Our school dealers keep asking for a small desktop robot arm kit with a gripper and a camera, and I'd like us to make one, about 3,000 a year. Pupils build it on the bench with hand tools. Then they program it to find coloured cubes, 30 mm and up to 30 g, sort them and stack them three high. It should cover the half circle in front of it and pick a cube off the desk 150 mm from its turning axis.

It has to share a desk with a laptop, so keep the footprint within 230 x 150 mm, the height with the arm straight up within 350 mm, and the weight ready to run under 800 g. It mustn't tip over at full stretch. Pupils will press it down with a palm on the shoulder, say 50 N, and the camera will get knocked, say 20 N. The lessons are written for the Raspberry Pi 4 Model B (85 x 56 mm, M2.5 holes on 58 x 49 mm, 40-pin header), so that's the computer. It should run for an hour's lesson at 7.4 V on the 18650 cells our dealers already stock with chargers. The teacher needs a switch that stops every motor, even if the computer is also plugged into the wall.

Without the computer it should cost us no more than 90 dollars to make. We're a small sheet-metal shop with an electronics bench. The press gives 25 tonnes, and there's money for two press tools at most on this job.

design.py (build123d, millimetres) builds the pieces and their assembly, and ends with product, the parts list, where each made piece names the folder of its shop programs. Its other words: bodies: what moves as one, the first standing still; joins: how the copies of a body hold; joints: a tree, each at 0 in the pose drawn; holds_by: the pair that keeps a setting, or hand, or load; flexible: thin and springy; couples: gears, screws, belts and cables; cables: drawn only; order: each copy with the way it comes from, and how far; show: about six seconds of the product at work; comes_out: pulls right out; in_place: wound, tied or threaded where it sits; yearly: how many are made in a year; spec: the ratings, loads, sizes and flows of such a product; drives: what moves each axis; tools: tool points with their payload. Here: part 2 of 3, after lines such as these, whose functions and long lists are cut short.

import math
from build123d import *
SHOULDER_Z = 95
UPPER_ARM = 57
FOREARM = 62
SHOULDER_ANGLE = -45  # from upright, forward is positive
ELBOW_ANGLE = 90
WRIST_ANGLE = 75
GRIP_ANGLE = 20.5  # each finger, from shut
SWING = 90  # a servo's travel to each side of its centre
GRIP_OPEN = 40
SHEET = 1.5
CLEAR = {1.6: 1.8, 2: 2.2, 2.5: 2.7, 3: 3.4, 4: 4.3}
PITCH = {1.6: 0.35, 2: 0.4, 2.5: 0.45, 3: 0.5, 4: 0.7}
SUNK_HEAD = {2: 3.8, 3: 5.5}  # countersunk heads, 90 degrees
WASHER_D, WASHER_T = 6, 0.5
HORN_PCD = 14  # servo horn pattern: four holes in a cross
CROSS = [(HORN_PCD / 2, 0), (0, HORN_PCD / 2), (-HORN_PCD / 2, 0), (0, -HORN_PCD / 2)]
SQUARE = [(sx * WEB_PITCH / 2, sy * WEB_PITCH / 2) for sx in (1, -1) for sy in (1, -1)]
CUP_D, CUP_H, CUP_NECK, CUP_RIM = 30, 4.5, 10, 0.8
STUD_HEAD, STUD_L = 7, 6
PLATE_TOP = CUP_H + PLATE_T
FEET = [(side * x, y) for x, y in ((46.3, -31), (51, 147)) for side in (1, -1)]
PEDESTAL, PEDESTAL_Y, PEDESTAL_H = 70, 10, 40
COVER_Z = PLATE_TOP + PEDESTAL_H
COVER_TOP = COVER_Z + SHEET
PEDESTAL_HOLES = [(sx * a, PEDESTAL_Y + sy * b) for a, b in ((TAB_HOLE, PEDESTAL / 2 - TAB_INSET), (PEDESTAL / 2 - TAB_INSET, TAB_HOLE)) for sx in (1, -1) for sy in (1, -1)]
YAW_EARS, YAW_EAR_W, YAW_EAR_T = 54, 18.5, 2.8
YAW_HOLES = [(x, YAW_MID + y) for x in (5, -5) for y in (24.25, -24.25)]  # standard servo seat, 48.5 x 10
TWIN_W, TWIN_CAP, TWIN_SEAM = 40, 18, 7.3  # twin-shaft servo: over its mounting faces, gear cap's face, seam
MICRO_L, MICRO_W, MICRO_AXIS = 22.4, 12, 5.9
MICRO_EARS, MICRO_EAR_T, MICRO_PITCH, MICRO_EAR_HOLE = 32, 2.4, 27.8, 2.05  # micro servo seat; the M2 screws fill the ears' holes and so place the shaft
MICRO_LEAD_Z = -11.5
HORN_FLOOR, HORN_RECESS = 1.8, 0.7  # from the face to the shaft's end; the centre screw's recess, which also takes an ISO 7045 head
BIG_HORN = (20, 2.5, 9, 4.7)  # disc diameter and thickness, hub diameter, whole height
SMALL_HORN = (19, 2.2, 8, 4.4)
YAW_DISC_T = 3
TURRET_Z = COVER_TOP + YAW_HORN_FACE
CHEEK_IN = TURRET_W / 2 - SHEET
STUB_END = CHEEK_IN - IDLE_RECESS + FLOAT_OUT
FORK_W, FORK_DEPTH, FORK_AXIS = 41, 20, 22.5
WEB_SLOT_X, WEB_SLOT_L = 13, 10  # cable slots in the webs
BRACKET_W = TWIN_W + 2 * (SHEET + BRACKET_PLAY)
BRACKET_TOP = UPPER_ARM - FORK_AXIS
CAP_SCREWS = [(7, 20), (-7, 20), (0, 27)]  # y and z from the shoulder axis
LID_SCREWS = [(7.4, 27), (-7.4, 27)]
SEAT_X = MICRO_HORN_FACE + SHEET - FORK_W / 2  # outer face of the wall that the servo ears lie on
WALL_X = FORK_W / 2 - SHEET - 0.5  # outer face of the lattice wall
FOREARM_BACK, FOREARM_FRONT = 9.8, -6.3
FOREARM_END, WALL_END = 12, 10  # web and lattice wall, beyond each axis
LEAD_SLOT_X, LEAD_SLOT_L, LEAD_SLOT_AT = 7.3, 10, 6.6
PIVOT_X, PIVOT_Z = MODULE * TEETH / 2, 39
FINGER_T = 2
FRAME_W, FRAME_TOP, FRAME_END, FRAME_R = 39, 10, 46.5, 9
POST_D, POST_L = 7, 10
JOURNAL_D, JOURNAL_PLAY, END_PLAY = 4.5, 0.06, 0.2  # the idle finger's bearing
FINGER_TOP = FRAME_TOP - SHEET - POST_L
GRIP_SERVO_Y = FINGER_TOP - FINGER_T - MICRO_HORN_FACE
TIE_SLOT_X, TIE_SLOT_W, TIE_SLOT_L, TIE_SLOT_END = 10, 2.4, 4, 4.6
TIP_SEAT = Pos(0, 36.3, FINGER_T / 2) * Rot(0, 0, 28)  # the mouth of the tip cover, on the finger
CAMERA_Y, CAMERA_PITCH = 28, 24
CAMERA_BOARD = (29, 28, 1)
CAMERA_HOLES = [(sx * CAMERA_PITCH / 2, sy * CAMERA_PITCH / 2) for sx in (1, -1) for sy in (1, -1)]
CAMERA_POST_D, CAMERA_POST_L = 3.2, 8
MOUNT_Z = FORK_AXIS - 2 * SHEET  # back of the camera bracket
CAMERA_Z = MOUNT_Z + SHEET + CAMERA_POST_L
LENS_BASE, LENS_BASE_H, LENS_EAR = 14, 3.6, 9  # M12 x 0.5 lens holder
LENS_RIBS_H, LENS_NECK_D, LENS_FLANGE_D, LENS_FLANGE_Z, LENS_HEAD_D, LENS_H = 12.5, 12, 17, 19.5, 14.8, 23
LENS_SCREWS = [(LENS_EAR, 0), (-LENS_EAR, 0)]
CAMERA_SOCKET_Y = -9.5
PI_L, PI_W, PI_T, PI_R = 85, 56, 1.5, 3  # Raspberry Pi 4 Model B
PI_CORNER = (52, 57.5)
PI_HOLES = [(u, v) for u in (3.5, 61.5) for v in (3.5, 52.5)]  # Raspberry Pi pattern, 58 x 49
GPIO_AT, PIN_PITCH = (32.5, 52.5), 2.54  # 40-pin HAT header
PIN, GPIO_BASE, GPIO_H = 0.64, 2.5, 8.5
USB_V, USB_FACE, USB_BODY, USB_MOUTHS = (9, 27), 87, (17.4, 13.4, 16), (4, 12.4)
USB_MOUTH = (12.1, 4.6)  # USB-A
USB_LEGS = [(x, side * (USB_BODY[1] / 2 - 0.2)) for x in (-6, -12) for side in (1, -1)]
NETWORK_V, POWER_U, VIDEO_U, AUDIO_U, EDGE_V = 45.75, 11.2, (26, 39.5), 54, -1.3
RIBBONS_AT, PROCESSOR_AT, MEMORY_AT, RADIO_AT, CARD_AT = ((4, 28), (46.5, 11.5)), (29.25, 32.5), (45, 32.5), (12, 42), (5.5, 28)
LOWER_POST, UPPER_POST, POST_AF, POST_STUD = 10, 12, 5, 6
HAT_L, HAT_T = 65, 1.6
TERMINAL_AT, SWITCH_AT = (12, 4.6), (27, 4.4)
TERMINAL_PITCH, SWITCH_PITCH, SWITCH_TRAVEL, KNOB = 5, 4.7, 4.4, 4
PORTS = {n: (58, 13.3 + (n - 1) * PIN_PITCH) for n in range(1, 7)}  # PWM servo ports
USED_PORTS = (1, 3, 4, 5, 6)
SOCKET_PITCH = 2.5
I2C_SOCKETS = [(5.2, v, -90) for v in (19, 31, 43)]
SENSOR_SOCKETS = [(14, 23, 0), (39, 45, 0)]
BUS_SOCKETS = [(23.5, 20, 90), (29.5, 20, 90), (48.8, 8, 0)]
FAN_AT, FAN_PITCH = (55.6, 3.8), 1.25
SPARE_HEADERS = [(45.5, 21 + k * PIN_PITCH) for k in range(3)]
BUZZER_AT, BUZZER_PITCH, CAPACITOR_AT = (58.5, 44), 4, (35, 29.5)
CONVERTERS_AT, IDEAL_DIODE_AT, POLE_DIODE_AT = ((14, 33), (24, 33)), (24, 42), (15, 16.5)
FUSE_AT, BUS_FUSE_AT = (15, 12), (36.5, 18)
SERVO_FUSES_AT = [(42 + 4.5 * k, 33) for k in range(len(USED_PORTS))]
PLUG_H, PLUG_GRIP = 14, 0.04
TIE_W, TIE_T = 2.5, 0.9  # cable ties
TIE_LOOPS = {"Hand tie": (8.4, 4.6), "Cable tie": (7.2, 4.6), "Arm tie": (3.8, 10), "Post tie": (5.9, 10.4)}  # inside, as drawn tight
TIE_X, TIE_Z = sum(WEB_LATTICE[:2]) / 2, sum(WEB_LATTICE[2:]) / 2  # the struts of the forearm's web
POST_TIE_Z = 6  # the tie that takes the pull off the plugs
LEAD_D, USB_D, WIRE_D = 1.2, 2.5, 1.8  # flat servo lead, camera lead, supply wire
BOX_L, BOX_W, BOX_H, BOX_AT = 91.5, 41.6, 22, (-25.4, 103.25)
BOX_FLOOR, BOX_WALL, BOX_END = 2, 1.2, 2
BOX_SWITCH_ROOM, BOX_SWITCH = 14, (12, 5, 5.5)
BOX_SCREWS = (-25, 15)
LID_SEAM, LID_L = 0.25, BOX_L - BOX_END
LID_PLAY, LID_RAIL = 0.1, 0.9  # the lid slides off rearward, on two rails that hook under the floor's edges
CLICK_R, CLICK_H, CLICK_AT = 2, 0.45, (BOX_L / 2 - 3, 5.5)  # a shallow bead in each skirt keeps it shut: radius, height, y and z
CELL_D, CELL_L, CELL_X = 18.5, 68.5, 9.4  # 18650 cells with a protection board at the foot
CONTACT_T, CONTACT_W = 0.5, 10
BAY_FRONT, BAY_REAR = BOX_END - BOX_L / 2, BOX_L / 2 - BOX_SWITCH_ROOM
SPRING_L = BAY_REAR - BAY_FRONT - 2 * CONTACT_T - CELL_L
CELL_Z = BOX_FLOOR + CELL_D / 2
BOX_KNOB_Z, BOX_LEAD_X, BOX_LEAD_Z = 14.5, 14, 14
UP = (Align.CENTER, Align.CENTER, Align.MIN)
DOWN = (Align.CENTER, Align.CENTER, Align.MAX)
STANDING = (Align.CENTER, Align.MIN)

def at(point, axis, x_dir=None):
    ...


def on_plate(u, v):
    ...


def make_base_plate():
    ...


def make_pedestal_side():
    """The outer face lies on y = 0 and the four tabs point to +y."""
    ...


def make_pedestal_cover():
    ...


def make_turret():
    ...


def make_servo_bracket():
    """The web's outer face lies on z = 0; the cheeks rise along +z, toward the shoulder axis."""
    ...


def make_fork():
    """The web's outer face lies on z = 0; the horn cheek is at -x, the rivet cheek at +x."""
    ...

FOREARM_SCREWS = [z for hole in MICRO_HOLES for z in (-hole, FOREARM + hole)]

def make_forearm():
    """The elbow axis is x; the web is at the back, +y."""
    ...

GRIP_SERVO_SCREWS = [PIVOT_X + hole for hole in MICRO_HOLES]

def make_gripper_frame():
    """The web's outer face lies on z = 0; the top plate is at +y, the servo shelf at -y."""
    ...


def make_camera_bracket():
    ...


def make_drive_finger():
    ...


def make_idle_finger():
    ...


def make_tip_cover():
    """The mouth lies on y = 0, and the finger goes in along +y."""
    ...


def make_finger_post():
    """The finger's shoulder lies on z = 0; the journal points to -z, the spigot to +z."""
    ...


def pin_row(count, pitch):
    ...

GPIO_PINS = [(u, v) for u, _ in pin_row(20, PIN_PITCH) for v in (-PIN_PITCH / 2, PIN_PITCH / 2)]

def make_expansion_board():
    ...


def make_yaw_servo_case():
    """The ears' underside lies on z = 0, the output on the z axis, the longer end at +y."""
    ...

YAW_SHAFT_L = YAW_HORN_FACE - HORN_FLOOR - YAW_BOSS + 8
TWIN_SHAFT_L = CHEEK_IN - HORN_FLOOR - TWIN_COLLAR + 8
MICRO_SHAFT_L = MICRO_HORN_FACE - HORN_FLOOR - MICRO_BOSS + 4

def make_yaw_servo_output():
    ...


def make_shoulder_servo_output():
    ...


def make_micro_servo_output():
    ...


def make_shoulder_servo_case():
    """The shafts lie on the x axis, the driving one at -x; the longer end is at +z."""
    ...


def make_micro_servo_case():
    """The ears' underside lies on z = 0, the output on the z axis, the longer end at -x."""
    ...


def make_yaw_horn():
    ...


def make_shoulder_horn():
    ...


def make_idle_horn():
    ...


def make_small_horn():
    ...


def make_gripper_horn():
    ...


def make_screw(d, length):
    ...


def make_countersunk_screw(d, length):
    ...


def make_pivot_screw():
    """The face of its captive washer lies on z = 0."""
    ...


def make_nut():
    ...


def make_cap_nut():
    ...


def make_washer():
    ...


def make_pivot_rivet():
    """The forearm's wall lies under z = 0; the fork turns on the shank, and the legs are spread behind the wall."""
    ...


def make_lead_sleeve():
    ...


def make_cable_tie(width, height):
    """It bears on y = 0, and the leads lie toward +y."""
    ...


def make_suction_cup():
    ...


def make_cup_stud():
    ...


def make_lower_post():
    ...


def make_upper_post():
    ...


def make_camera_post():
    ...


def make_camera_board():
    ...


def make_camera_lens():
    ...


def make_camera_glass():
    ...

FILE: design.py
# ================================================================ bought pieces: computer
def make_computer_board():
    with BuildPart() as board:
        with BuildSketch():
            RectangleRounded(PI_L, PI_W, PI_R, align=Align.MIN)
            with Locations(*PI_HOLES):
                Circle(CLEAR[2.5] / 2, mode=Mode.SUBTRACT)
            with Locations(*[(USB_FACE + x, v + y) for v in USB_V for x, y in USB_LEGS]):
                Circle(0.7, mode=Mode.SUBTRACT)
        extrude(amount=PI_T)
    return board.part


def make_computer_usb_socket():
    """Two USB-A mouths at x = 0, facing +x."""
    length, width, height = USB_BODY
    with BuildPart() as socket:
        with Locations((-length / 2, 0)):
            Box(length, width, height, align=UP)
        with Locations((-0.15, 0, 0.6)):
            Box(0.3, width + 1.4, height - 0.2, align=UP)
        with Locations(*[(0, 0, z) for z in USB_MOUTHS]):
            Box(18, *USB_MOUTH, mode=Mode.SUBTRACT)
        with Locations(*[(-5, y, z) for y in (width / 2, -width / 2) for z in USB_MOUTHS], *[(-5, y, height) for y in (3, -3)]):  # spring windows
            Box(2, 1.6, 1, mode=Mode.SUBTRACT)
        with Locations(*USB_LEGS):
            Box(1.2, 0.4, PI_T + 1.8, align=DOWN)
    return socket.part


def make_computer_network_socket():
    with BuildPart() as socket:  # RJ45
        with Locations((-10.6, 0)):
            Box(21.2, 16, 13.5, align=UP)
        with Locations((0, 0, 8)):
            Box(26, 11.8, 7, mode=Mode.SUBTRACT)
        with Locations((0, 0, 3.3)):
            Box(26, 5, 3, mode=Mode.SUBTRACT)
    return socket.part


def edge_socket(width, height, depth, radius):
    """A small shell on the board's edge, its mouth toward -y."""
    with BuildPart() as socket:
        with BuildSketch(Plane.XZ):
            RectangleRounded(width, height, radius, align=STANDING)
        extrude(amount=-depth)
        with BuildSketch(Plane.XZ):
            with Locations((0, height / 2)):
                RectangleRounded(width - 0.7, height - 0.7, radius - 0.35)
                Rectangle(width - 2.6, 0.7, mode=Mode.SUBTRACT)
        extrude(amount=1 - depth, mode=Mode.SUBTRACT)
    return socket.part


def make_computer_power_socket():
    return edge_socket(9, 3.2, 7.4, 1.4)  # USB-C


def make_computer_video_socket():
    return edge_socket(6.6, 3, 7.6, 0.9)  # micro HDMI


def make_computer_audio_jack():
    with BuildPart() as jack:
        with Locations((0, 6.2)):
            Box(7, 12.4, 6, align=UP)
        with Locations(at((0, 0, 3), (0, -1, 0))):
            Cylinder(2.9, 2.5, align=UP)
            Cylinder(1.8, 20, mode=Mode.SUBTRACT)
    return jack.part


def make_computer_ribbon_socket():
    with BuildPart() as socket:
        Box(2.8, 21, 4.3, align=UP)
        with Locations((0, 0, 4.3)):
            Box(3.8, 22.4, 1.2, align=UP)
            Box(0.6, 16.4, 4, mode=Mode.SUBTRACT)
    return socket.part


def make_computer_header():
    with BuildPart() as header:
        Box(20 * PIN_PITCH, 2 * PIN_PITCH, GPIO_BASE, align=UP)
        with Locations(*GPIO_PINS):
            Box(PIN, PIN, GPIO_H, align=UP)
    return header.part


def make_chip(length, width, height):
    with BuildPart() as chip:
        Box(length, width, height, align=UP)
        chamfer(chip.faces().sort_by(Axis.Z)[-1].edges(), 0.3)
    return chip.part


# ================================================================ bought pieces: connectors
def make_board_socket():
    """The 40-way socket hangs under the board, whose underside is z = 0."""
    with BuildPart() as socket:
        Box(20 * PIN_PITCH, 2 * PIN_PITCH, GPIO_H, align=DOWN)
        with Locations(*GPIO_PINS):
            Box(0.6, 0.6, HAT_T + 1.6, align=UP)
        with Locations(*[(*pin, -GPIO_H) for pin in GPIO_PINS]):
            Box(PIN, PIN, GPIO_H - 2, align=UP, mode=Mode.SUBTRACT)
    return socket.part


def make_terminal():
    """Two screw clamps, their wire mouths toward -y."""
    with BuildPart() as block:
        with BuildSketch(Plane.YZ):
            Polygon((-3.9, 0), (3.7, 0), (3.7, 7), (2.4, 10), (-2.4, 10), (-3.9, 6.5), align=None)
        extrude(amount=TERMINAL_PITCH, both=True)
        for x, _ in pin_row(2, TERMINAL_PITCH):
            with Locations((x, 0)):
                Cylinder(0.5, HAT_T + 1.6, align=DOWN)
            with Locations((x, -3.9, 3)):
                Box(3.4, 7, 4, mode=Mode.SUBTRACT)
            with Locations((x, 0, 10)):
                Hole(1.8, 1.5)
                Box(3.4, 0.6, 4.4, mode=Mode.SUBTRACT)
    return block.part


def make_power_switch():
    with BuildPart() as switch:
        Box(17, 7, 6.3, align=UP)
        with Locations((0, 0, 6.3)):
            Box(KNOB + SWITCH_TRAVEL, KNOB + 0.2, 2, align=DOWN, mode=Mode.SUBTRACT)
        with Locations(*pin_row(3, SWITCH_PITCH)):
            Box(1.2, 0.8, HAT_T + 1.6, align=DOWN)
    return switch.part


def make_power_switch_knob():
    with BuildPart() as knob:
        with Locations((SWITCH_TRAVEL / 2, 0, 4.3)):  # switched on
            Box(KNOB, KNOB, 7, align=UP)
        chamfer(knob.faces().sort_by(Axis.Z)[-1].edges(), 0.4)
    return knob.part


def make_buzzer():
    with BuildPart() as buzzer:
        Cylinder(9 / 2, 5.5, align=UP)
        chamfer(buzzer.faces().sort_by(Axis.Z)[-1].edges(), 0.3)
        with Locations((0, 0, 5.5)):  # sound hole
            Hole(1, 2)
        with Locations(*pin_row(2, BUZZER_PITCH)):
            Cylinder(0.3, HAT_T + 1.2, align=DOWN)
    return buzzer.part


def make_capacitor():
    with BuildPart() as capacitor:
        Box(6.6, 6.6, 1.2, align=UP)
        chamfer(capacitor.edges().filter_by(Axis.Z).group_by(Axis.Y)[0], 1)  # the plus side
        Cylinder(6.3 / 2, 7.7, align=UP)
        fillet(capacitor.faces().sort_by(Axis.Z)[-1].edges(), 0.4)
    return capacitor.part


def make_pin_header():
    with BuildPart() as header:
        Box(3 * PIN_PITCH, PIN_PITCH - 0.1, GPIO_BASE, align=UP)
        with Locations(*[(*pin, -HAT_T - 1.4) for pin in pin_row(3, PIN_PITCH)]):
            Box(PIN, PIN, GPIO_H + HAT_T + 1.4, align=UP)
    return header.part


def make_top_socket(ways):
    length = ways * SOCKET_PITCH + 2.2
    with BuildPart() as socket:
        Box(length, 4.9, 6.5, align=UP)
        with Locations((0, 0, 1.5)):
            Box(length - 1.6, 3.3, 5, align=UP, mode=Mode.SUBTRACT)
        with Locations((0, -2, 3)):  # key slot
            Box(1.2, 2, 3.5, align=UP, mode=Mode.SUBTRACT)
        with Locations((length / 2, 0, 2), (-length / 2, 0, 2)):  # slots for the plug's catches
            Box(2, 0.9, 4.5, align=UP, mode=Mode.SUBTRACT)
        with Locations(*[(*pin, -HAT_T - 1.4) for pin in pin_row(ways, SOCKET_PITCH)]):
            Cylinder(0.35, HAT_T + 6.8, align=UP)
    return socket.part


def make_fan_socket():
    with BuildPart() as socket:
        Box(4.3, 3.2, 3.7, align=UP)
        with Locations((0, 0.2, 1)):  # off centre, as a key
            Box(3.1, 2, 2.7, align=UP, mode=Mode.SUBTRACT)
        with Locations(*[(*pin, -HAT_T - 1) for pin in pin_row(2, FAN_PITCH)]):
            Cylinder(0.15, HAT_T + 4, align=UP)
    return socket.part


def make_side_socket():
    """Four ways, the mouth toward -y."""
    with BuildPart() as socket:
        with Locations((0, -1.7)):
            Box(11.6, 7, 5, align=UP)
        with Locations((0, -3, 2.5)):
            Box(10, 5, 3.4, mode=Mode.SUBTRACT)
        with Locations((0, -4.5, 4.5)):  # key slot
            Box(1.2, 3, 1.2, mode=Mode.SUBTRACT)
        with Locations((0, -3, 3.5)):  # windows for the plug's catches
            Box(12, 2.6, 1, mode=Mode.SUBTRACT)
        for x, _ in pin_row(4, SOCKET_PITCH):
            with Locations((x, 0)):
                Cylinder(0.35, HAT_T + 1.4, align=DOWN)
            with Locations(at((x, 0, 2.5), (0, -1, 0))):
                Cylinder(0.35, 4.2, align=UP)
    return socket.part


def make_servo_plug():
    with BuildPart() as plug:
        Box(3 * PIN_PITCH + 0.2, PIN_PITCH - 0.1, PLUG_H, align=UP)
        chamfer(plug.edges().filter_by(Axis.Z).group_by(Axis.Y)[0], 0.5)  # marks the way round; plus is the middle pin, so a reversed plug does no harm
        with Locations(*pin_row(3, PIN_PITCH)):
            Box(PIN - PLUG_GRIP, PIN - PLUG_GRIP, GPIO_H - 2, align=UP, mode=Mode.SUBTRACT)
    return plug.part


def make_usb_plug():  # USB-A, angled upward
    with BuildPart() as plug:
        with Locations((-4.2, 0)):
            Box(9.4, USB_MOUTH[0] + PLUG_GRIP, USB_MOUTH[1] + PLUG_GRIP)
        with Locations((5.5, 0, 1)):
            Box(10, 14.5, 10)
        with Locations((6.5, 0, 6)):
            Cone(3, 2.2, 4, align=UP)
    return plug.part


def make_camera_plug():
    with BuildPart() as plug:
        with Locations((0, CAMERA_SOCKET_Y + 1.5, -2.5)):
            Box(7 + PLUG_GRIP, 4.5, 2.8 + PLUG_GRIP)
    return plug.part


# ================================================================ bought pieces: cell box
BRIDGE_W = 2 * CELL_X + CONTACT_W
CONTACTS = [*[(at((x, BAY_FRONT, CELL_Z), (0, 1, 0), (1, 0, 0)), CONTACT_W) for x in (CELL_X, -CELL_X)], (at((0, BAY_REAR, CELL_Z), (0, -1, 0), (1, 0, 0)), BRIDGE_W)]


def click_seats(inside):
    return [(side * (inside / 2 - CLICK_H + CLICK_R), *CLICK_AT) for side in (1, -1)]


def make_cell_box():
    inside = BOX_W - 2 * BOX_WALL
    with BuildPart() as box:
        with BuildSketch(Plane.XZ.offset(-BOX_L / 2)):
            Rectangle(inside - 2 * LID_PLAY, BOX_H - BOX_WALL - LID_PLAY, align=STANDING)
            with Locations((inside / 2, 0), (-inside / 2, 0)):  # rebates for the lid's rails
                Rectangle(2 * (LID_RAIL + LID_PLAY), 2 * (LID_RAIL + LID_PLAY), mode=Mode.SUBTRACT)
        extrude(amount=LID_L)
        with Locations(*click_seats(inside)):
            Cylinder(CLICK_R + 0.02, 5 + 2 * LID_PLAY, mode=Mode.SUBTRACT)
        with BuildSketch(Plane.XZ.offset(BOX_L / 2)):  # front wall
            RectangleRounded(BOX_W, BOX_H, 1.2, align=STANDING)
        extrude(amount=-BOX_END)
        with Locations((0, (BAY_FRONT + BAY_REAR) / 2, BOX_FLOOR)):  # the cells' bay
            Box(inside - 1.6, BAY_REAR - BAY_FRONT - 2 * CONTACT_T, BOX_H, align=UP, mode=Mode.SUBTRACT)
            with Locations((0, 0, CELL_D / 2)):
                Box(inside, 40, BOX_H, align=UP, mode=Mode.SUBTRACT)
        for seat, width in CONTACTS:
            with Locations(seat):
                Box(width - PLUG_GRIP, CONTACT_W - PLUG_GRIP, CONTACT_T, align=UP, mode=Mode.SUBTRACT)
        with Locations((0, BOX_L / 2 - BOX_SWITCH_ROOM / 2, BOX_FLOOR)):  # the switch's room
            Box(inside - 3, BOX_SWITCH_ROOM - 3.6, BOX_H, align=UP, mode=Mode.SUBTRACT)
        with Locations((0, BOX_L / 2 - 4.8, BOX_FLOOR)):  # the switch's cradle
            Box(14, 7, BOX_KNOB_Z, align=UP)
        with Locations((0, BOX_L / 2 - 4.3, BOX_KNOB_Z)):
            Box(BOX_SWITCH[0] - PLUG_GRIP, BOX_SWITCH[1] - PLUG_GRIP, BOX_SWITCH[2], mode=Mode.SUBTRACT)
        with Locations((0, BOX_L / 2, BOX_KNOB_Z)):
            Box(8.2, 4, 3.6, mode=Mode.SUBTRACT)
        with Locations(*[(0, y, BOX_FLOOR) for y in BOX_SCREWS]):
            CounterSinkHole(CLEAR[3] / 2, SUNK_HEAD[3] / 2, counter_sink_angle=90)
        with Locations((BOX_LEAD_X, -BOX_L / 2, BOX_LEAD_Z)):  # the leads' grommet
            Box(5.5, 2, 3.2)
    return box.part


def make_cell_box_lid():
    inside = BOX_W - 2 * BOX_WALL
    with BuildPart() as lid:
        with BuildSketch(Plane.XZ.offset(-BOX_L / 2)):
            RectangleRounded(BOX_W, BOX_H, 1.2, align=STANDING)
            with Locations((0, LID_RAIL)):
                Rectangle(inside, BOX_H - BOX_WALL - LID_RAIL, align=STANDING, mode=Mode.SUBTRACT)
            Rectangle(inside - 2 * LID_RAIL, 2 * LID_RAIL, align=STANDING, mode=Mode.SUBTRACT)  # between the rails
        extrude(amount=LID_L - LID_SEAM)
        with Locations(*click_seats(inside)):
            Cylinder(CLICK_R, 5)
        Box(BOX_W, BOX_L, BOX_H, align=UP, mode=Mode.INTERSECT)
    return lid.part


def make_cell_box_switch():
    with BuildPart() as switch:
        with Locations((0, -4.3)):
            Box(*BOX_SWITCH)
        with Locations((2, -0.4)):
            Box(4, 2.8, 3.4)
    return switch.part


def make_cell():
    with BuildPart() as cell:
        Cylinder(CELL_D / 2, CELL_L - 1.2, align=UP)
        chamfer(cell.edges().filter_by(GeomType.CIRCLE), 0.45)
        Cylinder(3.3, CELL_L, align=UP)
    return cell.part


def make_contact(width):
    with BuildPart() as contact:
        with BuildSketch():
            RectangleRounded(width, CONTACT_W, 1)
        extrude(amount=CONTACT_T)
    return contact.part


def make_cell_spring():
    with BuildPart() as spring:
        Cone(4.6, 2.8, SPRING_L, align=UP)
        Cone(4, 2.2, SPRING_L, align=UP, mode=Mode.SUBTRACT)
    return spring.part


# ================================================================ where things stand
X, Y, Z = Vector(1, 0, 0), Vector(0, 1, 0), Vector(0, 0, 1)
SHOULDER = Pos(0, 0, SHOULDER_Z)
UPPER = SHOULDER * Rot(SHOULDER_ANGLE, 0, 0)
ELBOW = UPPER * Pos(0, 0, UPPER_ARM)
FORE = ELBOW * Rot(ELBOW_ANGLE, 0, 0)
HAND = FORE * Pos(0, 0, FOREARM) * Rot(WRIST_ANGLE, 0, 0)
DRIVE_FINGER = HAND * at((PIVOT_X, FINGER_TOP, PIVOT_Z), -Y, X) * Rot(0, 0, -GRIP_ANGLE)
IDLE_FINGER = HAND * at((-PIVOT_X, FINGER_TOP - FINGER_T, PIVOT_Z), Y, -X) * Rot(0, 0, -GRIP_ANGLE)
FINGER_POST = HAND * at((-PIVOT_X, FINGER_TOP, PIVOT_Z), Y)
CAMERA = HAND * Pos(0, CAMERA_Y, CAMERA_Z)
LENS = CAMERA * Pos(0, 0, CAMERA_BOARD[2])
FLIP = Rot(180, 0, 0)

YAW_HORN = Pos(0, 0, TURRET_Z)
SHOULDER_HORN = SHOULDER * at((-CHEEK_IN, 0, 0), -X, Z)
IDLE_HORN = SHOULDER * at((CHEEK_IN, 0, 0), X, Z)
SMALL_HORNS = [ELBOW * at((SHEET - FORK_W / 2, 0, 0), -X, Z), HAND * at((SHEET - FORK_W / 2, 0, 0), -X, Z), DRIVE_FINGER * Pos(0, 0, FINGER_T) * FLIP]
MICRO_SERVOS = [FORE * at((SEAT_X, 0, 0), -X, -Z), FORE * at((SEAT_X, 0, FOREARM), -X, Z), HAND * at((PIVOT_X, GRIP_SERVO_Y, PIVOT_Z), Y, X)]
SHAFT_END, RECESS = Pos(0, 0, -HORN_FLOOR), Pos(0, 0, -HORN_RECESS)

PI = Pos(*PI_CORNER, PLATE_TOP + LOWER_POST) * Rot(0, 0, 90)
PI_TOP = PI * Pos(0, 0, PI_T)
HAT = PI_TOP * Pos(0, 0, UPPER_POST)
HAT_TOP = HAT * Pos(0, 0, HAT_T)
USB_PLUG = PI_TOP * Pos(USB_FACE, USB_V[1], USB_MOUTHS[1])
POST_TIE = PI_TOP * Pos(*PI_HOLES[1], POST_TIE_Z) * Rot(0, 0, 90) * Pos(0, -POST_AF / 2)
HAND_TIE = HAND * Pos((TIE_LOOPS["Hand tie"][0] - FRAME_W) / 2, FRAME_TOP - SHEET - 0.5, FORK_AXIS + TIE_SLOT_END - 0.2 - TIE_W / 2)
WRIST_TIE, ELBOW_TIE = (FORE * Pos(TIE_X, FOREARM_BACK - SHEET, z) for z in (FOREARM - TIE_Z, TIE_Z))
ARM_TIE = UPPER * at((-WEB_SLOT_X, WEB_SLOT_L / 2 - 0.5, BRACKET_TOP), -X, Z)
BOX = Pos(*BOX_AT, PLATE_TOP)


def bolt_circle(face, thickness):
    return [face * Pos(x, y, thickness) for x, y in CROSS]


SCREWS = {  # size: {what they hold: places}
    (1.6, 4): {"lens": [CAMERA * Pos(*hole) * FLIP for hole in LENS_SCREWS]},
    (2, 4): {"shoulder horn": bolt_circle(SHOULDER_HORN, SHEET), "idle horn": bolt_circle(IDLE_HORN, SHEET),
             "elbow horn": bolt_circle(SMALL_HORNS[0], SHEET), "wrist horn": bolt_circle(SMALL_HORNS[1], SHEET), "finger": bolt_circle(SMALL_HORNS[2], FINGER_T),
             "elbow shaft": [SMALL_HORNS[0] * RECESS], "wrist shaft": [SMALL_HORNS[1] * RECESS], "gripper shaft": [SMALL_HORNS[2] * RECESS],
             "camera": [LENS * Pos(*hole) for hole in CAMERA_HOLES],
             "camera posts": [HAND * Pos(x, CAMERA_Y + y, MOUNT_Z) * FLIP for x, y in CAMERA_HOLES],
             "elbow fork": [UPPER * Pos(*hole, BRACKET_TOP + SHEET) for hole in SQUARE]},
    (2, 5): {"forearm servos": [FORE * at((SEAT_X - MICRO_EAR_T, 0, z), -X) for z in FOREARM_SCREWS]},
    (2, 6): {"servo cap": [UPPER * at((-BRACKET_W / 2, y, z), -X) for y, z in CAP_SCREWS], "servo lid": [UPPER * at((BRACKET_W / 2, y, z), X) for y, z in LID_SCREWS],
             "idle shaft": [UPPER * at((STUB_END + WASHER_T, 0, 0), X)]},
    (2, 8): {"gripper servo": [HAND * at((x, GRIP_SERVO_Y, PIVOT_Z), -Y) for x in GRIP_SERVO_SCREWS]},
    (2.5, 6): {"lower posts": [Pos(*on_plate(*hole), CUP_H) * FLIP for hole in PI_HOLES], "shoulder shaft": [SHOULDER_HORN * RECESS],
               "finger post": [FINGER_POST * Pos(0, 0, POST_L + SHEET)]},
    (2.5, 8): {"expansion board": [HAT_TOP * Pos(*hole) for hole in PI_HOLES]},
    (3, 5): {"turret": bolt_circle(YAW_HORN, SHEET)},
    (3, 6): {"pedestal": [Pos(*hole, CUP_H) * FLIP for hole in PEDESTAL_HOLES], "cover": [Pos(*hole, COVER_TOP) for hole in PEDESTAL_HOLES], "yaw shaft": [YAW_HORN * RECESS]},
    (4, 8): {"yaw servo": [Pos(*hole, COVER_TOP + YAW_EAR_T) for hole in YAW_HOLES]},
}


def fitted(size):
    screw = make_screw(*size)
    return [place * screw for places in SCREWS[size].values() for place in places]


if __name__ == "__main__":
    cup, stud, cap_nut, nut, side = make_suction_cup(), make_cup_stud(), make_cap_nut(), make_nut(), make_pedestal_side()
    fork, rivet, tip, camera_post = make_fork(), make_pivot_rivet(), make_tip_cover(), make_camera_post()
    micro_case, micro_output, small_horn = make_micro_servo_case(), make_micro_servo_output(), make_small_horn()
    lower_post, upper_post, usb_socket, video_socket, ribbon_socket = make_lower_post(), make_upper_post(), make_computer_usb_socket(), make_computer_video_socket(), make_computer_ribbon_socket()
    header, plug, side_socket, sensor_socket, bus_socket = make_pin_header(), make_servo_plug(), make_side_socket(), make_top_socket(4), make_top_socket(3)
    tie, sleeve, countersunk, web_screw = make_cable_tie(*TIE_LOOPS["Cable tie"]), make_lead_sleeve(), make_countersunk_screw(3, 4), make_countersunk_screw(2, 6)
    cell, contact, spring = make_cell(), make_contact(CONTACT_W), make_cell_spring()
    converter, servo_fuse = make_chip(3, 2.8, 1.5), make_chip(3.2, 4.5, 1)
    assembly = Compound(children=[
        Pos(0, 0, CUP_H) * make_base_plate(),  # Base plate-1
        *[Pos(*foot) * cup for foot in FEET],  # Suction cup
        *[Pos(*foot) * stud for foot in FEET],  # Cup stud
        *[Pos(*foot, PLATE_TOP) * cap_nut for foot in FEET],  # Cap nut
        *[Pos(0, PEDESTAL_Y, PLATE_TOP) * Rot(0, 0, 90 * k) * Pos(0, -PEDESTAL / 2) * side for k in range(4)],  # Pedestal side
        Pos(0, 0, COVER_Z) * make_pedestal_cover(),  # Pedestal cover-1
        Pos(0, 0, COVER_TOP) * make_yaw_servo_case(),  # Yaw servo case-1
        *[Pos(*hole, COVER_Z) * FLIP * nut for hole in YAW_HOLES],  # Nut M4
        YAW_HORN * SHAFT_END * make_yaw_servo_output(),  # Yaw servo output-1
        YAW_HORN * make_yaw_horn(),  # Yaw horn-1
        YAW_HORN * make_turret(),  # Turret-1
        SHOULDER_HORN * make_shoulder_horn(),  # Shoulder horn-1
        IDLE_HORN * make_idle_horn(),  # Idle horn-1
        SHOULDER_HORN * SHAFT_END * make_shoulder_servo_output(),  # Shoulder servo output-1
        UPPER * make_shoulder_servo_case(),  # Shoulder servo case-1
        UPPER * at((STUB_END, 0, 0), X) * make_washer(),  # Idle washer-1
        UPPER * Pos(0, 0, BRACKET_TOP) * FLIP * make_servo_bracket(),  # Servo bracket-1
        UPPER * Pos(0, 0, BRACKET_TOP) * fork,  # Fork-1
        ARM_TIE * make_cable_tie(*TIE_LOOPS["Arm tie"]),  # Arm tie-1
        FORE * make_forearm(),  # Forearm-1
        *[place * micro_case for place in MICRO_SERVOS],  # Micro servo case
        *[place * SHAFT_END * micro_output for place in SMALL_HORNS],  # Micro servo output
        *[place * small_horn for place in SMALL_HORNS[:2]],  # Small horn
        SMALL_HORNS[2] * make_gripper_horn(),  # Gripper horn-1
        *[FORE * at((WALL_X, 0, z), X) * rivet for z in (0, FOREARM)],  # Pivot rivet
        *[place * tie for place in (ELBOW_TIE, WRIST_TIE)],  # Cable tie
        *[FORE * at((SEAT_X - MICRO_LEAD_Z, FOREARM_BACK - SHEET / 2, z), Y) * sleeve for z in (-LEAD_SLOT_AT, FOREARM + LEAD_SLOT_AT)],  # Lead sleeve
        HAND * Pos(0, 0, FORK_AXIS) * FLIP * fork,  # Fork-2
        HAND * Pos(0, 0, FORK_AXIS) * make_gripper_frame(),  # Gripper frame-1
        HAND_TIE * make_cable_tie(*TIE_LOOPS["Hand tie"]),  # Hand tie-1
        DRIVE_FINGER * make_drive_finger(),  # Drive finger-1
        IDLE_FINGER * make_idle_finger(),  # Idle finger-1
        *[finger * TIP_SEAT * tip for finger in (DRIVE_FINGER, IDLE_FINGER)],  # Tip cover
        FINGER_POST * make_finger_post(),  # Finger post-1
        FINGER_POST * Pos(0, 0, -FINGER_T - END_PLAY) * FLIP * make_pivot_screw(),  # Pivot screw-1
        HAND * Pos(0, 0, MOUNT_Z) * make_camera_bracket(),  # Camera bracket-1
        *[HAND * Pos(*hole, MOUNT_Z) * FLIP * web_screw for hole in SQUARE],  # Web screw
        *[CAMERA * Pos(*hole, -CAMERA_POST_L) * camera_post for hole in CAMERA_HOLES],  # Camera post
        CAMERA * make_camera_board(),  # Camera board-1
        LENS * make_camera_lens(),  # Camera lens-1
        LENS * Pos(0, 0, LENS_H) * make_camera_glass(),  # Camera glass-1
        CAMERA * make_camera_plug(),  # Camera plug-1
        *[PI * Pos(*hole, -LOWER_POST) * lower_post for hole in PI_HOLES],  # Lower post
        PI * make_computer_board(),  # Computer board-1
        *[PI_TOP * Pos(USB_FACE, v) * usb_socket for v in USB_V],  # Computer USB socket
        PI_TOP * Pos(USB_FACE, NETWORK_V) * make_computer_network_socket(),  # Computer network socket-1
        PI_TOP * Pos(POWER_U, EDGE_V) * make_computer_power_socket(),  # Computer power socket-1
        *[PI_TOP * Pos(u, EDGE_V) * video_socket for u in VIDEO_U],  # Computer video socket
        PI_TOP * Pos(AUDIO_U, 0) * make_computer_audio_jack(),  # Computer audio jack-1
        *[PI_TOP * Pos(*place) * ribbon_socket for place in RIBBONS_AT],  # Computer ribbon socket
        PI_TOP * Pos(*GPIO_AT) * make_computer_header(),  # Computer header-1
        PI_TOP * Pos(*PROCESSOR_AT) * make_chip(15, 15, 2.4),  # Computer processor-1
        PI_TOP * Pos(*MEMORY_AT) * make_chip(10, 14.5, 1),  # Computer memory-1
        PI_TOP * Pos(*RADIO_AT) * make_chip(10.5, 13, 1.6),  # Computer radio-1
        PI * Pos(*CARD_AT) * FLIP * make_chip(15, 12, 1.4),  # Computer card-1
        USB_PLUG * make_usb_plug(),  # USB plug-1
        *[PI_TOP * Pos(*hole) * Rot(0, 0, 30) * upper_post for hole in PI_HOLES],  # Upper post
        POST_TIE * make_cable_tie(*TIE_LOOPS["Post tie"]),  # Post tie-1
        HAT * make_expansion_board(),  # Expansion board-1
        HAT * Pos(*GPIO_AT) * make_board_socket(),  # Board socket-1
        HAT_TOP * Pos(*TERMINAL_AT) * make_terminal(),  # Terminal-1
        HAT_TOP * Pos(*SWITCH_AT) * make_power_switch(),  # Power switch-1
        HAT_TOP * Pos(*SWITCH_AT) * make_power_switch_knob(),  # Power switch knob-1
        HAT_TOP * Pos(*BUZZER_AT) * make_buzzer(),  # Buzzer-1
        HAT_TOP * Pos(*CAPACITOR_AT) * make_capacitor(),  # Capacitor-1
        *[HAT_TOP * Pos(*place) * converter for place in CONVERTERS_AT],  # Converter
        HAT_TOP * Pos(*FUSE_AT) * make_chip(6.1, 2.7, 2.7),  # Fuse-1
        *[HAT_TOP * Pos(*place) * servo_fuse for place in SERVO_FUSES_AT],  # Servo fuse
        HAT_TOP * Pos(*BUS_FUSE_AT) * make_chip(3.2, 4.5, 1.2),  # Bus fuse-1
        HAT_TOP * Pos(*IDEAL_DIODE_AT) * make_chip(5, 4, 0.8),  # Ideal diode-1
        HAT_TOP * Pos(*POLE_DIODE_AT) * make_chip(5.3, 3.6, 2.3),  # Pole diode-1

        *[HAT_TOP * Pos(*place) * header for place in (*PORTS.values(), *SPARE_HEADERS)],  # Pin header
        *[HAT_TOP * Pos(*PORTS[n], GPIO_BASE) * plug for n in USED_PORTS],  # Servo plug
        *[HAT_TOP * Pos(u, v) * Rot(0, 0, turn) * side_socket for u, v, turn in I2C_SOCKETS],  # I2C socket
        *[HAT_TOP * Pos(u, v) * Rot(0, 0, turn) * sensor_socket for u, v, turn in SENSOR_SOCKETS],  # Sensor socket
        *[HAT_TOP * Pos(u, v) * Rot(0, 0, turn) * bus_socket for u, v, turn in BUS_SOCKETS],  # Bus socket
        HAT_TOP * Pos(*FAN_AT) * Rot(0, 0, 90) * make_fan_socket(),  # Fan socket-1
        BOX * make_cell_box(),  # Cell box-1
        BOX * make_cell_box_lid(),  # Cell box lid-1
        BOX * Pos(0, BOX_L / 2, BOX_KNOB_Z) * make_cell_box_switch(),  # Cell box switch-1
        *[BOX * seat * contact for seat, _ in CONTACTS[:2]],  # Cell contact
        BOX * CONTACTS[2][0] * make_contact(BRIDGE_W),  # Cell bridge-1
        BOX * at((CELL_X, BAY_REAR - CONTACT_T, CELL_Z), -Y) * spring,  # Cell spring-1
        BOX * at((-CELL_X, BAY_FRONT + CONTACT_T, CELL_Z), Y) * spring,  # Cell spring-2
        BOX * at((CELL_X, BAY_REAR - CONTACT_T - SPRING_L, CELL_Z), -Y) * cell,  # Cell-1
        BOX * at((-CELL_X, BAY_FRONT + CONTACT_T + SPRING_L, CELL_Z), Y) * cell,  # Cell-2
        *[BOX * Pos(0, y, BOX_FLOOR) * countersunk for y in BOX_SCREWS],  # Countersunk screw
        *fitted((1.6, 4)),  # Screw M1.6x4
        *fitted((2, 4)),  # Screw M2x4
        *fitted((2, 5)),  # Screw M2x5
        *fitted((2, 6)),  # Screw M2x6
        *fitted((2, 8)),  # Screw M2x8
        *fitted((2.5, 6)),  # Screw M2.5x6
        *fitted((2.5, 8)),  # Screw M2.5x8
        *fitted((3, 5)),  # Screw M3x5
        *fitted((3, 6)),  # Screw M3x6
        *fitted((4, 8)),  # Screw M4x8
    ])


# ================================================================ the product
def copies(piece, count):
    return [f"{piece}-{n + 1}" for n in range(count)]


def screws(*jobs):
    names = []
    for (d, length), groups in SCREWS.items():
        held = [job for job, places in groups.items() for _ in places]
        names += [f"Screw M{d}x{length}-{n + 1}" for n, job in enumerate(held) if job in jobs]
    return names


def point(frame, x=0, y=0, z=0):
    return [round(c, 3) for c in (frame * Pos(x, y, z)).position]


def way(frame, direction):
    return [round(c, 5) for c in (frame * Pos(direction)).position - frame.position]


def thread(d, start, end, male=False):
    return {"male": male, "d": d, "pitch": PITCH[d], "from": list(start), "to": list(end)}


def made(folder, material, finish):
    return {"folder": folder, "material": material, "finish": finish}


def bought(name, material, finish, grams, *threads):
    return {"bought": name, "material": material, "finish": finish, "grams": grams, **({"threads": list(threads)} if threads else {})}


def horn(name, finish, grams, screw, disc_t):
    return bought(f"{name}, 4 x M{screw} on {HORN_PCD}, aluminium, as sold with the servo", "aluminium", finish, grams, *[thread(screw, (*hole, 0), (*hole, -disc_t)) for hole in CROSS])


def put(names, frame, direction, travel=25):
    return {"put": [names] if isinstance(names, str) else names, "from": way(frame, direction), "travel": travel}


def lead(d, finish, *stations):
    return {"d": d, "finish": finish, "through": [[body, point(frame, *place), way(frame, Vector(direction).normalized())] for body, frame, place, direction in stations]}


def out_of_the_forearm(servo):
    """From a micro servo through the slot in the forearm's web."""
    frame, back = MICRO_SERVOS[servo], (-1, 1)[servo]
    return [("forearm", frame, (MICRO_AXIS - 1.5, 0, MICRO_LEAD_Z), X), ("forearm", frame, (LEAD_SLOT_AT + 1.5, back * 3.8, MICRO_LEAD_Z), back * Y),
            ("forearm", frame, (LEAD_SLOT_AT + 0.5, back * (FOREARM_BACK - 1), MICRO_LEAD_Z), back * Y)]


def past_the_wrist(lane, d):
    """Through the hand's tie and outside the fork's cheek, where the slack stands in the open however the wrist turns."""
    return [("hand", HAND_TIE, (lane - 0.5, 2 + d / 2, 0), -Z), ("hand", HAND, (lane - 23.5, 11.5, 8), (-0.15, -0.3, -1)), ("forearm", FORE, (lane - 19, 9, 42), (0.6, 0.3, -1))]


def down_the_arm(lane, d):
    """Through the tie on the forearm's back and round its end."""
    return [("forearm", ELBOW_TIE, (lane, SHEET + 0.3 + d / 2, 0), -Z), ("forearm", FORE, (lane + 0.5, FOREARM_BACK + 2.5, -FOREARM_END - 1), (-0.15, -0.35, -1))]


def across_the_upper_arm(lane, y, z):
    """Through the tie on the upper arm's back, then free to the base."""
    return [("upper arm", UPPER, (-WEB_SLOT_X, y, BRACKET_TOP + z), -X), ("upper arm", UPPER, (lane - 32, y + 3, 22), (-0.5, 0.5, -1)), *slack_loop(lane + 2.6)]


def slack_loop(lane):
    """The loop that hangs behind the pedestal is drawn out as shoulder and turret swing."""
    y = PEDESTAL_Y + PEDESTAL / 2 + 9 - 0.8 * lane
    return [("base", BASE, (-47, y, 36), (0, 0.15, -1)), ("base", BASE, (-22, y + 2, 10), X)]


def to_port(port):
    """Up through the tie on the post, over the boards and down into the servo's plug."""
    u, v = PORTS[port]
    top = GPIO_BASE + PLUG_H
    x, y = {1: (-2, 6.8), 3: (-0.7, 6.8), 4: (-2, 8.1), 5: (-0.7, 8.1), 6: (-1.3, 9.4)}[port]
    return [("base", POST_TIE, (x, y, 0), Z), ("base", POST_TIE, (x, y + 0.5, 10), Z), ("base", HAT_TOP, (8, 39 + 1.4 * port, 12), (1, -0.6, 0)), ("base", HAT_TOP, (u - 5.5, v, top + 4.5), (1, -0.1, 0.1)), ("base", HAT_TOP, (u, v, top), -Z)]


def supply_wire(pole, finish):
    """From the cell box's grommet along the pedestal to the terminal."""
    mouth = TERMINAL_AT[0] + pole * TERMINAL_PITCH / 2
    return lead(WIRE_D, finish, ("base", BOX, (BOX_LEAD_X - pole, -BOX_L / 2 - 1, BOX_LEAD_Z), -Y), ("base", HAT_TOP, (-8.5 - pole, PI_W - 1, -10.5), -Y),
                ("base", HAT_TOP, (-7 - pole, 9, 2), (0.1, -1, 0.1)), ("base", HAT_TOP, (mouth - 6.5, -6.5 - pole, 3), X), ("base", HAT_TOP, (mouth, TERMINAL_AT[1] - 3, 3), Y))


BLUE, BLACK, SILVER, WHITE = "#0aa8e6 anodised aluminium", "#1d1d1f anodised aluminium", "aluminium", "#e6e6e8 plastic"
ALLOY, BAR = "aluminium 5052-H32", "aluminium 6061-T6"
YAW_SERVO = "hobby servo standard, digital, metal gears, two ball bearings, 180 deg, 7.4 V, 1.67 N m, lead 300 mm"
TWIN_SERVO = "hobby servo standard with twin shafts, digital, metal gears, two ball bearings, 180 deg, 7.4 V, 1.67 N m, lead 300 mm"
MICRO_SERVO = "hobby servo micro 14 g, metal gears, stall protection, 180 deg, 6 V, 0.18 N m, lead 550 mm to order"  # the gripper's takes 530; what wrist and elbow leave over is folded behind the pedestal
COMPUTER = "single-board computer Raspberry Pi 4 Model B with 32 GB card, 5 V 4 W"
CAMERA_UNIT = "USB camera module 640 x 480 with 130 deg M12 lens, 5 V 0.6 W"
CELL_BOX = "battery holder with sliding lid and switch 2 x 18650, 7.4 V"
CUP = "suction cup 30 mm, clear PVC, with M4 stud"
SWITCH = "slide switch SPDT 17 x 7, 30 V 6 A"
USB_LEAD = "USB lead, angled A plug to keyed 4-way plug, 0.55 m"
BASE, LEAD = Location(), "black rubber"

COMPUTER_PARTS = ["Computer board-1", *copies("Computer USB socket", 2), "Computer network socket-1", "Computer power socket-1", *copies("Computer video socket", 2), "Computer audio jack-1",
                  *copies("Computer ribbon socket", 2), "Computer header-1", "Computer processor-1", "Computer memory-1", "Computer radio-1", "Computer card-1"]
BOARD_PARTS = [*copies("Converter", len(CONVERTERS_AT)), "Fuse-1", *copies("Servo fuse", len(SERVO_FUSES_AT)), "Bus fuse-1", "Ideal diode-1", "Pole diode-1", "Capacitor-1", "Buzzer-1", "Terminal-1", *copies("Pin header", len(PORTS) + len(SPARE_HEADERS)), *copies("I2C socket", 3), *copies("Sensor socket", 2), *copies("Bus socket", len(BUS_SOCKETS)), "Fan socket-1"]
CAMERA_PARTS = ["Camera board-1", "Camera lens-1", "Camera glass-1"]
BOX_PARTS = ["Cell box-1", "Cell box switch-1", *copies("Cell contact", 2), "Cell bridge-1", *copies("Cell spring", 2)]

product = {
    "name": "Desktop servo arm with gripper and camera",
    "yearly": 3000,
    "pieces": {
        "Base plate": made("base_plate", ALLOY, BLACK),
        "Pedestal side": made("pedestal_side", ALLOY, BLUE),
        "Pedestal cover": made("pedestal_cover", ALLOY, BLUE),
        "Turret": made("turret", ALLOY, BLUE),
        "Servo bracket": made("servo_bracket", ALLOY, BLUE),
        "Fork": made("fork", ALLOY, BLUE),
        "Forearm": made("forearm", ALLOY, BLUE),
        "Gripper frame": made("gripper_frame", ALLOY, BLACK),
        "Camera bracket": made("camera_bracket", ALLOY, BLACK),
        "Drive finger": made("drive_finger", BAR, BLACK),
        "Idle finger": made("idle_finger", BAR, BLACK),
        "Tip cover": made("tip_cover", "silicone", "#2a2a2c rubber"),
        "Finger post": made("finger_post", "brass C360", "nickel"),
        "Expansion board": made("expansion_board", "FR4", "black plastic"),
        "Yaw servo case": bought(YAW_SERVO, "PA6-GF30", "black plastic", 58),
        "Yaw servo output": bought(YAW_SERVO, "steel", "steel", 1.8, thread(3, (0, 0, 0), (0, 0, 1.5 - YAW_SHAFT_L))),
        "Shoulder servo case": bought(TWIN_SERVO, "PA6-GF30", "black plastic", 58, thread(2, (STUB_END, 0, 0), (STUB_END - 7, 0, 0)),
                                      *[thread(2, (side * TWIN_W / 2, y, z), (side * (TWIN_W / 2 - 7), y, z)) for side, holes in ((1, LID_SCREWS), (-1, CAP_SCREWS)) for y, z in holes]),
        "Shoulder servo output": bought(TWIN_SERVO, "steel", "steel", 1.8, thread(2.5, (0, 0, 0), (0, 0, 1.5 - TWIN_SHAFT_L))),
        "Micro servo case": bought(MICRO_SERVO, "PA6-GF30", "black plastic", 13.2),
        "Micro servo output": bought(MICRO_SERVO, "brass", "brass", 0.8, thread(2, (0, 0, 0), (0, 0, 1.5 - MICRO_SHAFT_L))),
        "Yaw horn": horn("disc horn 20, 25T spline", SILVER, 2.3, 3, YAW_DISC_T),
        "Shoulder horn": horn("disc horn 20, 25T spline", BLACK, 2, 2, BIG_HORN[1]),
        "Idle horn": horn("idle disc horn 20, plain bore", BLACK, 1.9, 2, BIG_HORN[1]),
        "Small horn": horn("disc horn 19, 21T spline", SILVER, 1.7, 2, SMALL_HORN[1]),
        "Gripper horn": horn("disc horn 18, 21T spline", BLACK, 1.5, 2, SMALL_HORN[1]),
        "Pivot rivet": {**bought("nylon push rivet 3 x 5.5, head 6.4, grip 3 to 4, black", "PA6", "black plastic", 0.1), "flexible": True},  # its split legs go in slim, and its pin then spreads them
        **{tie: bought("cable tie 2.5 x 100, nylon, black", "PA6", "black plastic", 0.1) for tie in TIE_LOOPS},
        "Lead sleeve": bought("silicone sleeve 3 x 0.4, 4 long, on the servo lead", "silicone", "black rubber", 0.02),
        "Suction cup": bought(CUP, "PVC", "clear", 1.6),
        "Cup stud": bought(CUP, "steel", "zinc steel", 1, thread(4, (0, 0, CUP_H), (0, 0, CUP_H + STUD_L), True)),
        "Cap nut": {"bought": "DIN1587 M4", "finish": "nickel"},
        "Nut M4": {"bought": "ISO4032 M4"},
        "Idle washer": {"bought": "NYLON M2.5", "finish": "black plastic"},
        "Lower post": bought("hexagon standoff M2.5 x 10, female-female, 5 across flats, brass, nickel-plated", "brass", "nickel", 1.4, thread(2.5, (0, 0, 0), (0, 0, LOWER_POST))),
        "Upper post": bought("male-female hexagon standoff M2.5 x 12 + 6, nylon", "PA6", WHITE, 0.3, thread(2.5, (0, 0, 0), (0, 0, -POST_STUD), True), thread(2.5, (0, 0, UPPER_POST), (0, 0, UPPER_POST - POST_STUD - 1))),
        "Camera post": bought("round standoff M2 x 8, female-female, brass", "brass", "brass", 0.35, thread(2, (0, 0, 0), (0, 0, CAMERA_POST_L))),
        "Camera board": bought(CAMERA_UNIT, "FR4", "black plastic", 3.5),
        "Camera lens": bought(CAMERA_UNIT, "PC", "black plastic", 6, *[thread(1.6, (*hole, 0), (*hole, LENS_BASE_H)) for hole in LENS_SCREWS]),
        "Camera glass": bought(CAMERA_UNIT, "glass", "#3a1c1e plastic", 0.6),
        "Camera plug": bought("keyed plug 4-way 1.25 mm on the USB lead", "PA6", WHITE, 0.2),
        "USB plug": bought(USB_LEAD, "PVC", "black plastic", 10),
        "Computer board": bought(COMPUTER, "FR4", "#1f7a34 plastic", 19),
        "Computer USB socket": bought(COMPUTER, "steel", "nickel", 5),
        "Computer network socket": bought(COMPUTER, "steel", "nickel", 6),
        "Computer power socket": bought(COMPUTER, "steel", "nickel", 0.6),
        "Computer video socket": bought(COMPUTER, "steel", "nickel", 0.4),
        "Computer audio jack": bought(COMPUTER, "PA6", "black plastic", 0.9),
        "Computer ribbon socket": bought(COMPUTER, "PA6", WHITE, 0.5),
        "Computer header": bought(COMPUTER, "PA6", "black plastic", 2.4),
        "Computer processor": bought(COMPUTER, "copper", "nickel", 2.2),
        "Computer memory": bought(COMPUTER, "epoxy", "black plastic", 0.4),
        "Computer radio": bought(COMPUTER, "steel", "nickel", 0.6),
        "Computer card": bought(COMPUTER, "steel", "nickel", 0.7),
        "Board socket": bought("HAT socket 40-way, 2.54 mm pitch", "PA6", "black plastic", 3.6),
        "Terminal": bought("terminal block, 2 poles, pcb 5.00 mm, 300 V, 10 A", "PA6", "#1f7fe0 plastic", 1.8),
        "Power switch": bought(SWITCH, "steel", "nickel", 1.8),
        "Power switch knob": bought(SWITCH, "PA6", "black plastic", 0.15),
        "Buzzer": bought("magnetic buzzer 9 mm, 5 V", "PA6", "black plastic", 0.9),
        "Capacitor": bought("electrolytic capacitor 220 uF 16 V, 6.3 x 7.7, surface mount", "aluminium", "aluminium", 0.4),
        "Converter": bought("step-down converter 3 A with built-in coil, output set by resistors, surface mount 3 x 2.8", "epoxy", "black plastic", 0.05),
        "Fuse": bought("slow fuse 4 A, surface mount 6.1 x 2.7", "epoxy", WHITE, 0.1),
        "Servo fuse": bought("resettable fuse, holds 0.75 A, trips from 1.5 A, surface mount 4.5 x 3.2", "epoxy", "black plastic", 0.05),
        "Bus fuse": bought("resettable fuse, holds 1.5 A, surface mount 4.5 x 3.2", "epoxy", "black plastic", 0.05),
        "Ideal diode": bought("ideal diode 5 V 3 A, surface mount 5 x 4", "epoxy", "black plastic", 0.05),
        "Pole diode": bought("diode 40 V 5 A, surface mount 5.3 x 3.6", "epoxy", "black plastic", 0.1),
        "Pin header": bought("pin header, male 1x3, 2.54 mm pitch, 3 A", "brass", "nickel", 0.2),
        "Servo plug": bought("servo plug 3-way 2.54 mm, 3 A", "PA6", "black plastic", 0.5),
        "I2C socket": bought("keyed socket 4-way 2.5 mm, side entry", "PA6", WHITE, 0.5),
        "Sensor socket": bought("keyed socket 4-way 2.5 mm, top entry", "PA6", WHITE, 0.5),
        "Bus socket": bought("keyed socket 3-way 2.5 mm, top entry", "PA6", WHITE, 0.4),
        "Fan socket": bought("keyed socket 2-way 1.25 mm, top entry", "PA6", WHITE, 0.1),
        "Cell box": bought(CELL_BOX, "ABS", "black plastic", 17),
        "Cell box lid": bought(CELL_BOX, "ABS", "black plastic", 9),
        "Cell box switch": bought(CELL_BOX, "PA6", "black plastic", 1),
        "Cell contact": bought(CELL_BOX, "steel", "nickel", 0.4),
        "Cell bridge": bought(CELL_BOX, "steel", "nickel", 1.1),
        "Cell spring": bought(CELL_BOX, "spring steel", "nickel", 0.3),
        "Cell": bought("protected lithium cell 18650, 3.7 V 1800 mAh, 18.5 x 68.5, cuts off at 2.5 V and 8 A", "steel", "#2f6fd0 plastic", 45),
        "Countersunk screw": bought("countersunk screw M3x4, cross recess", "steel", "nickel", 0.25, thread(3, (0, 0, -1.25), (0, 0, -4), True)),
        "Web screw": bought("countersunk screw M2x6, cross recess, with locking patch", "steel", "nickel", 0.15, thread(2, (0, 0, -0.9), (0, 0, -6), True)),
        "Pivot screw": bought("pan head screw M2.5x6 with captive washer, cross recess, with locking patch", "steel", "nickel", 0.45, thread(2.5, (0, 0, 0), (0, 0, WASHER_T - 6), True)),
        **{f"Screw M{d}x{length}": {"bought": f"pan head screw M{d}x{length}, small head, cross recess, with locking patch", "material": "steel", "finish": "blackened steel" if d < 2 else "nickel",
                                    "threads": [thread(d, (0, 0, 0), (0, 0, -length), True)]} for d, length in SCREWS},
    },
    "bodies": {
        "base": ["Base plate-1"],
        "turret": ["Yaw servo output-1", "Yaw horn-1", "Turret-1", "Shoulder horn-1", "Idle horn-1", "Shoulder servo output-1", *screws("yaw shaft", "turret", "shoulder horn", "idle horn", "shoulder shaft")],
        "upper arm": ["Shoulder servo case-1", "Servo bracket-1", "Fork-1", "Small horn-1", "Micro servo output-1", "Idle washer-1", "Arm tie-1", *screws("servo cap", "servo lid", "idle shaft", "elbow fork", "elbow horn", "elbow shaft")],
        "forearm": ["Forearm-1", "Micro servo case-1", "Micro servo case-2", *copies("Pivot rivet", 2), *copies("Cable tie", 2), *copies("Lead sleeve", 2), *screws("forearm servos")],
        "hand": ["Fork-2", "Small horn-2", "Micro servo output-2", "Gripper frame-1", "Micro servo case-3", "Finger post-1", "Pivot screw-1", "Hand tie-1", "Camera bracket-1", *copies("Camera post", 4), *CAMERA_PARTS, "Camera plug-1",
                 *copies("Web screw", 4), *screws("wrist horn", "wrist shaft", "gripper servo", "finger post", "camera", "camera posts", "lens")],
        "drive finger": ["Drive finger-1", "Tip cover-1", "Gripper horn-1", "Micro servo output-3", *screws("finger", "gripper shaft")],
        "idle finger": ["Idle finger-1", "Tip cover-2"],
        "power knob": ["Power switch knob-1"],
        "cell lid": ["Cell box lid-1"],
    },
    "joins": [
        ["Tip cover-1", "Drive finger-1", "snap"], ["Tip cover-2", "Idle finger-1", "snap"],
        *[[rivet, "Forearm-1", "snap"] for rivet in copies("Pivot rivet", 2)],
        ["Hand tie-1", "Gripper frame-1", "tie"], *[[tie, "Forearm-1", "tie"] for tie in copies("Cable tie", 2)], ["Arm tie-1", "Servo bracket-1", "tie"], ["Post tie-1", "Upper post-2", "tie"],
        *[[contact, "Cell box-1", "press"] for contact in (*copies("Cell contact", 2), "Cell bridge-1", "Cell box switch-1")],
        ["Cell spring-1", "Cell bridge-1", "solder"], ["Cell spring-2", "Cell contact-2", "solder"],
        ["Camera glass-1", "Camera lens-1", "glue"],  # the lens is a stack of glasses that screws in its holder to focus
        *[[part, "Computer board-1", "solder"] for part in COMPUTER_PARTS[1:]],
        *[[part, "Expansion board-1", "solder"] for part in (*BOARD_PARTS, "Power switch-1", "Board socket-1")],
        # plugs hold by their sprung contacts and pull off by hand
        *[[plug, f"Pin header-{port}", "press"] for plug, port in zip(copies("Servo plug", 5), USED_PORTS)],
        ["USB plug-1", "Computer USB socket-2", "press"], ["Camera plug-1", "Camera board-1", "press"],
    ],
    "joints": [
        {"name": "yaw", "type": "hinge", "on": "base", "moves": "turret", "at": point(YAW_HORN), "axis": [0, 0, 1], "range": [-SWING, SWING]},
        {"name": "shoulder", "type": "hinge", "on": "turret", "moves": "upper arm", "at": point(UPPER), "axis": [1, 0, 0], "range": [-SWING - SHOULDER_ANGLE, SWING - SHOULDER_ANGLE]},
        {"name": "elbow", "type": "hinge", "on": "upper arm", "moves": "forearm", "at": point(FORE), "axis": [1, 0, 0], "range": [-SWING - ELBOW_ANGLE, SWING - ELBOW_ANGLE]},
        {"name": "wrist", "type": "hinge", "on": "forearm", "moves": "hand", "at": point(HAND), "axis": [1, 0, 0], "range": [-SWING - WRIST_ANGLE, SWING - WRIST_ANGLE]},
        {"name": "gripper", "type": "hinge", "on": "hand", "moves": "drive finger", "at": point(DRIVE_FINGER), "axis": way(HAND, Y), "range": [-GRIP_ANGLE, GRIP_OPEN - GRIP_ANGLE]},
        {"name": "idle finger", "type": "hinge", "on": "hand", "moves": "idle finger", "at": point(IDLE_FINGER), "axis": way(HAND, Y), "range": [GRIP_ANGLE - GRIP_OPEN, GRIP_ANGLE]},
        {"name": "power", "type": "slide", "on": "base", "moves": "power knob", "at": point(HAT_TOP, *SWITCH_AT, 5), "axis": way(HAT_TOP, X), "range": [-SWITCH_TRAVEL, 0],
         "holds_by": ["Power switch knob-1", "Power switch-1"]},
        {"name": "cell lid", "type": "slide", "on": "base", "moves": "cell lid", "at": point(BOX, 0, 0, BOX_H), "axis": [0, 1, 0], "range": [0, LID_L], "comes_out": True,
         "holds_by": ["Cell box lid-1", "Cell box-1"]},
    ],
    "couples": [{"follows": "idle finger", "drive": "gripper", "ratio": -1, "between": ["Idle finger-1", "Drive finger-1"]}],
    "drives": [
        {"joint": "yaw", "by": ["Yaw servo case-1", "Yaw servo output-1"], "rated": 0.55, "peak": 1.67, "speed": 375},
        {"joint": "shoulder", "by": ["Shoulder servo case-1", "Shoulder servo output-1"], "rated": 0.55, "peak": 1.67, "speed": 375},
        *[{"joint": joint, "by": [f"Micro servo case-{n + 1}", f"Micro servo output-{n + 1}"], "rated": 0.06, "peak": 0.18, "speed": 500} for n, joint in enumerate(("elbow", "wrist", "gripper"))],
    ],
    "tools": [{"on": "Gripper frame-1", "at": point(HAND, 0, FINGER_TOP - FINGER_T / 2, 85), "payload_kg": 0.03}],
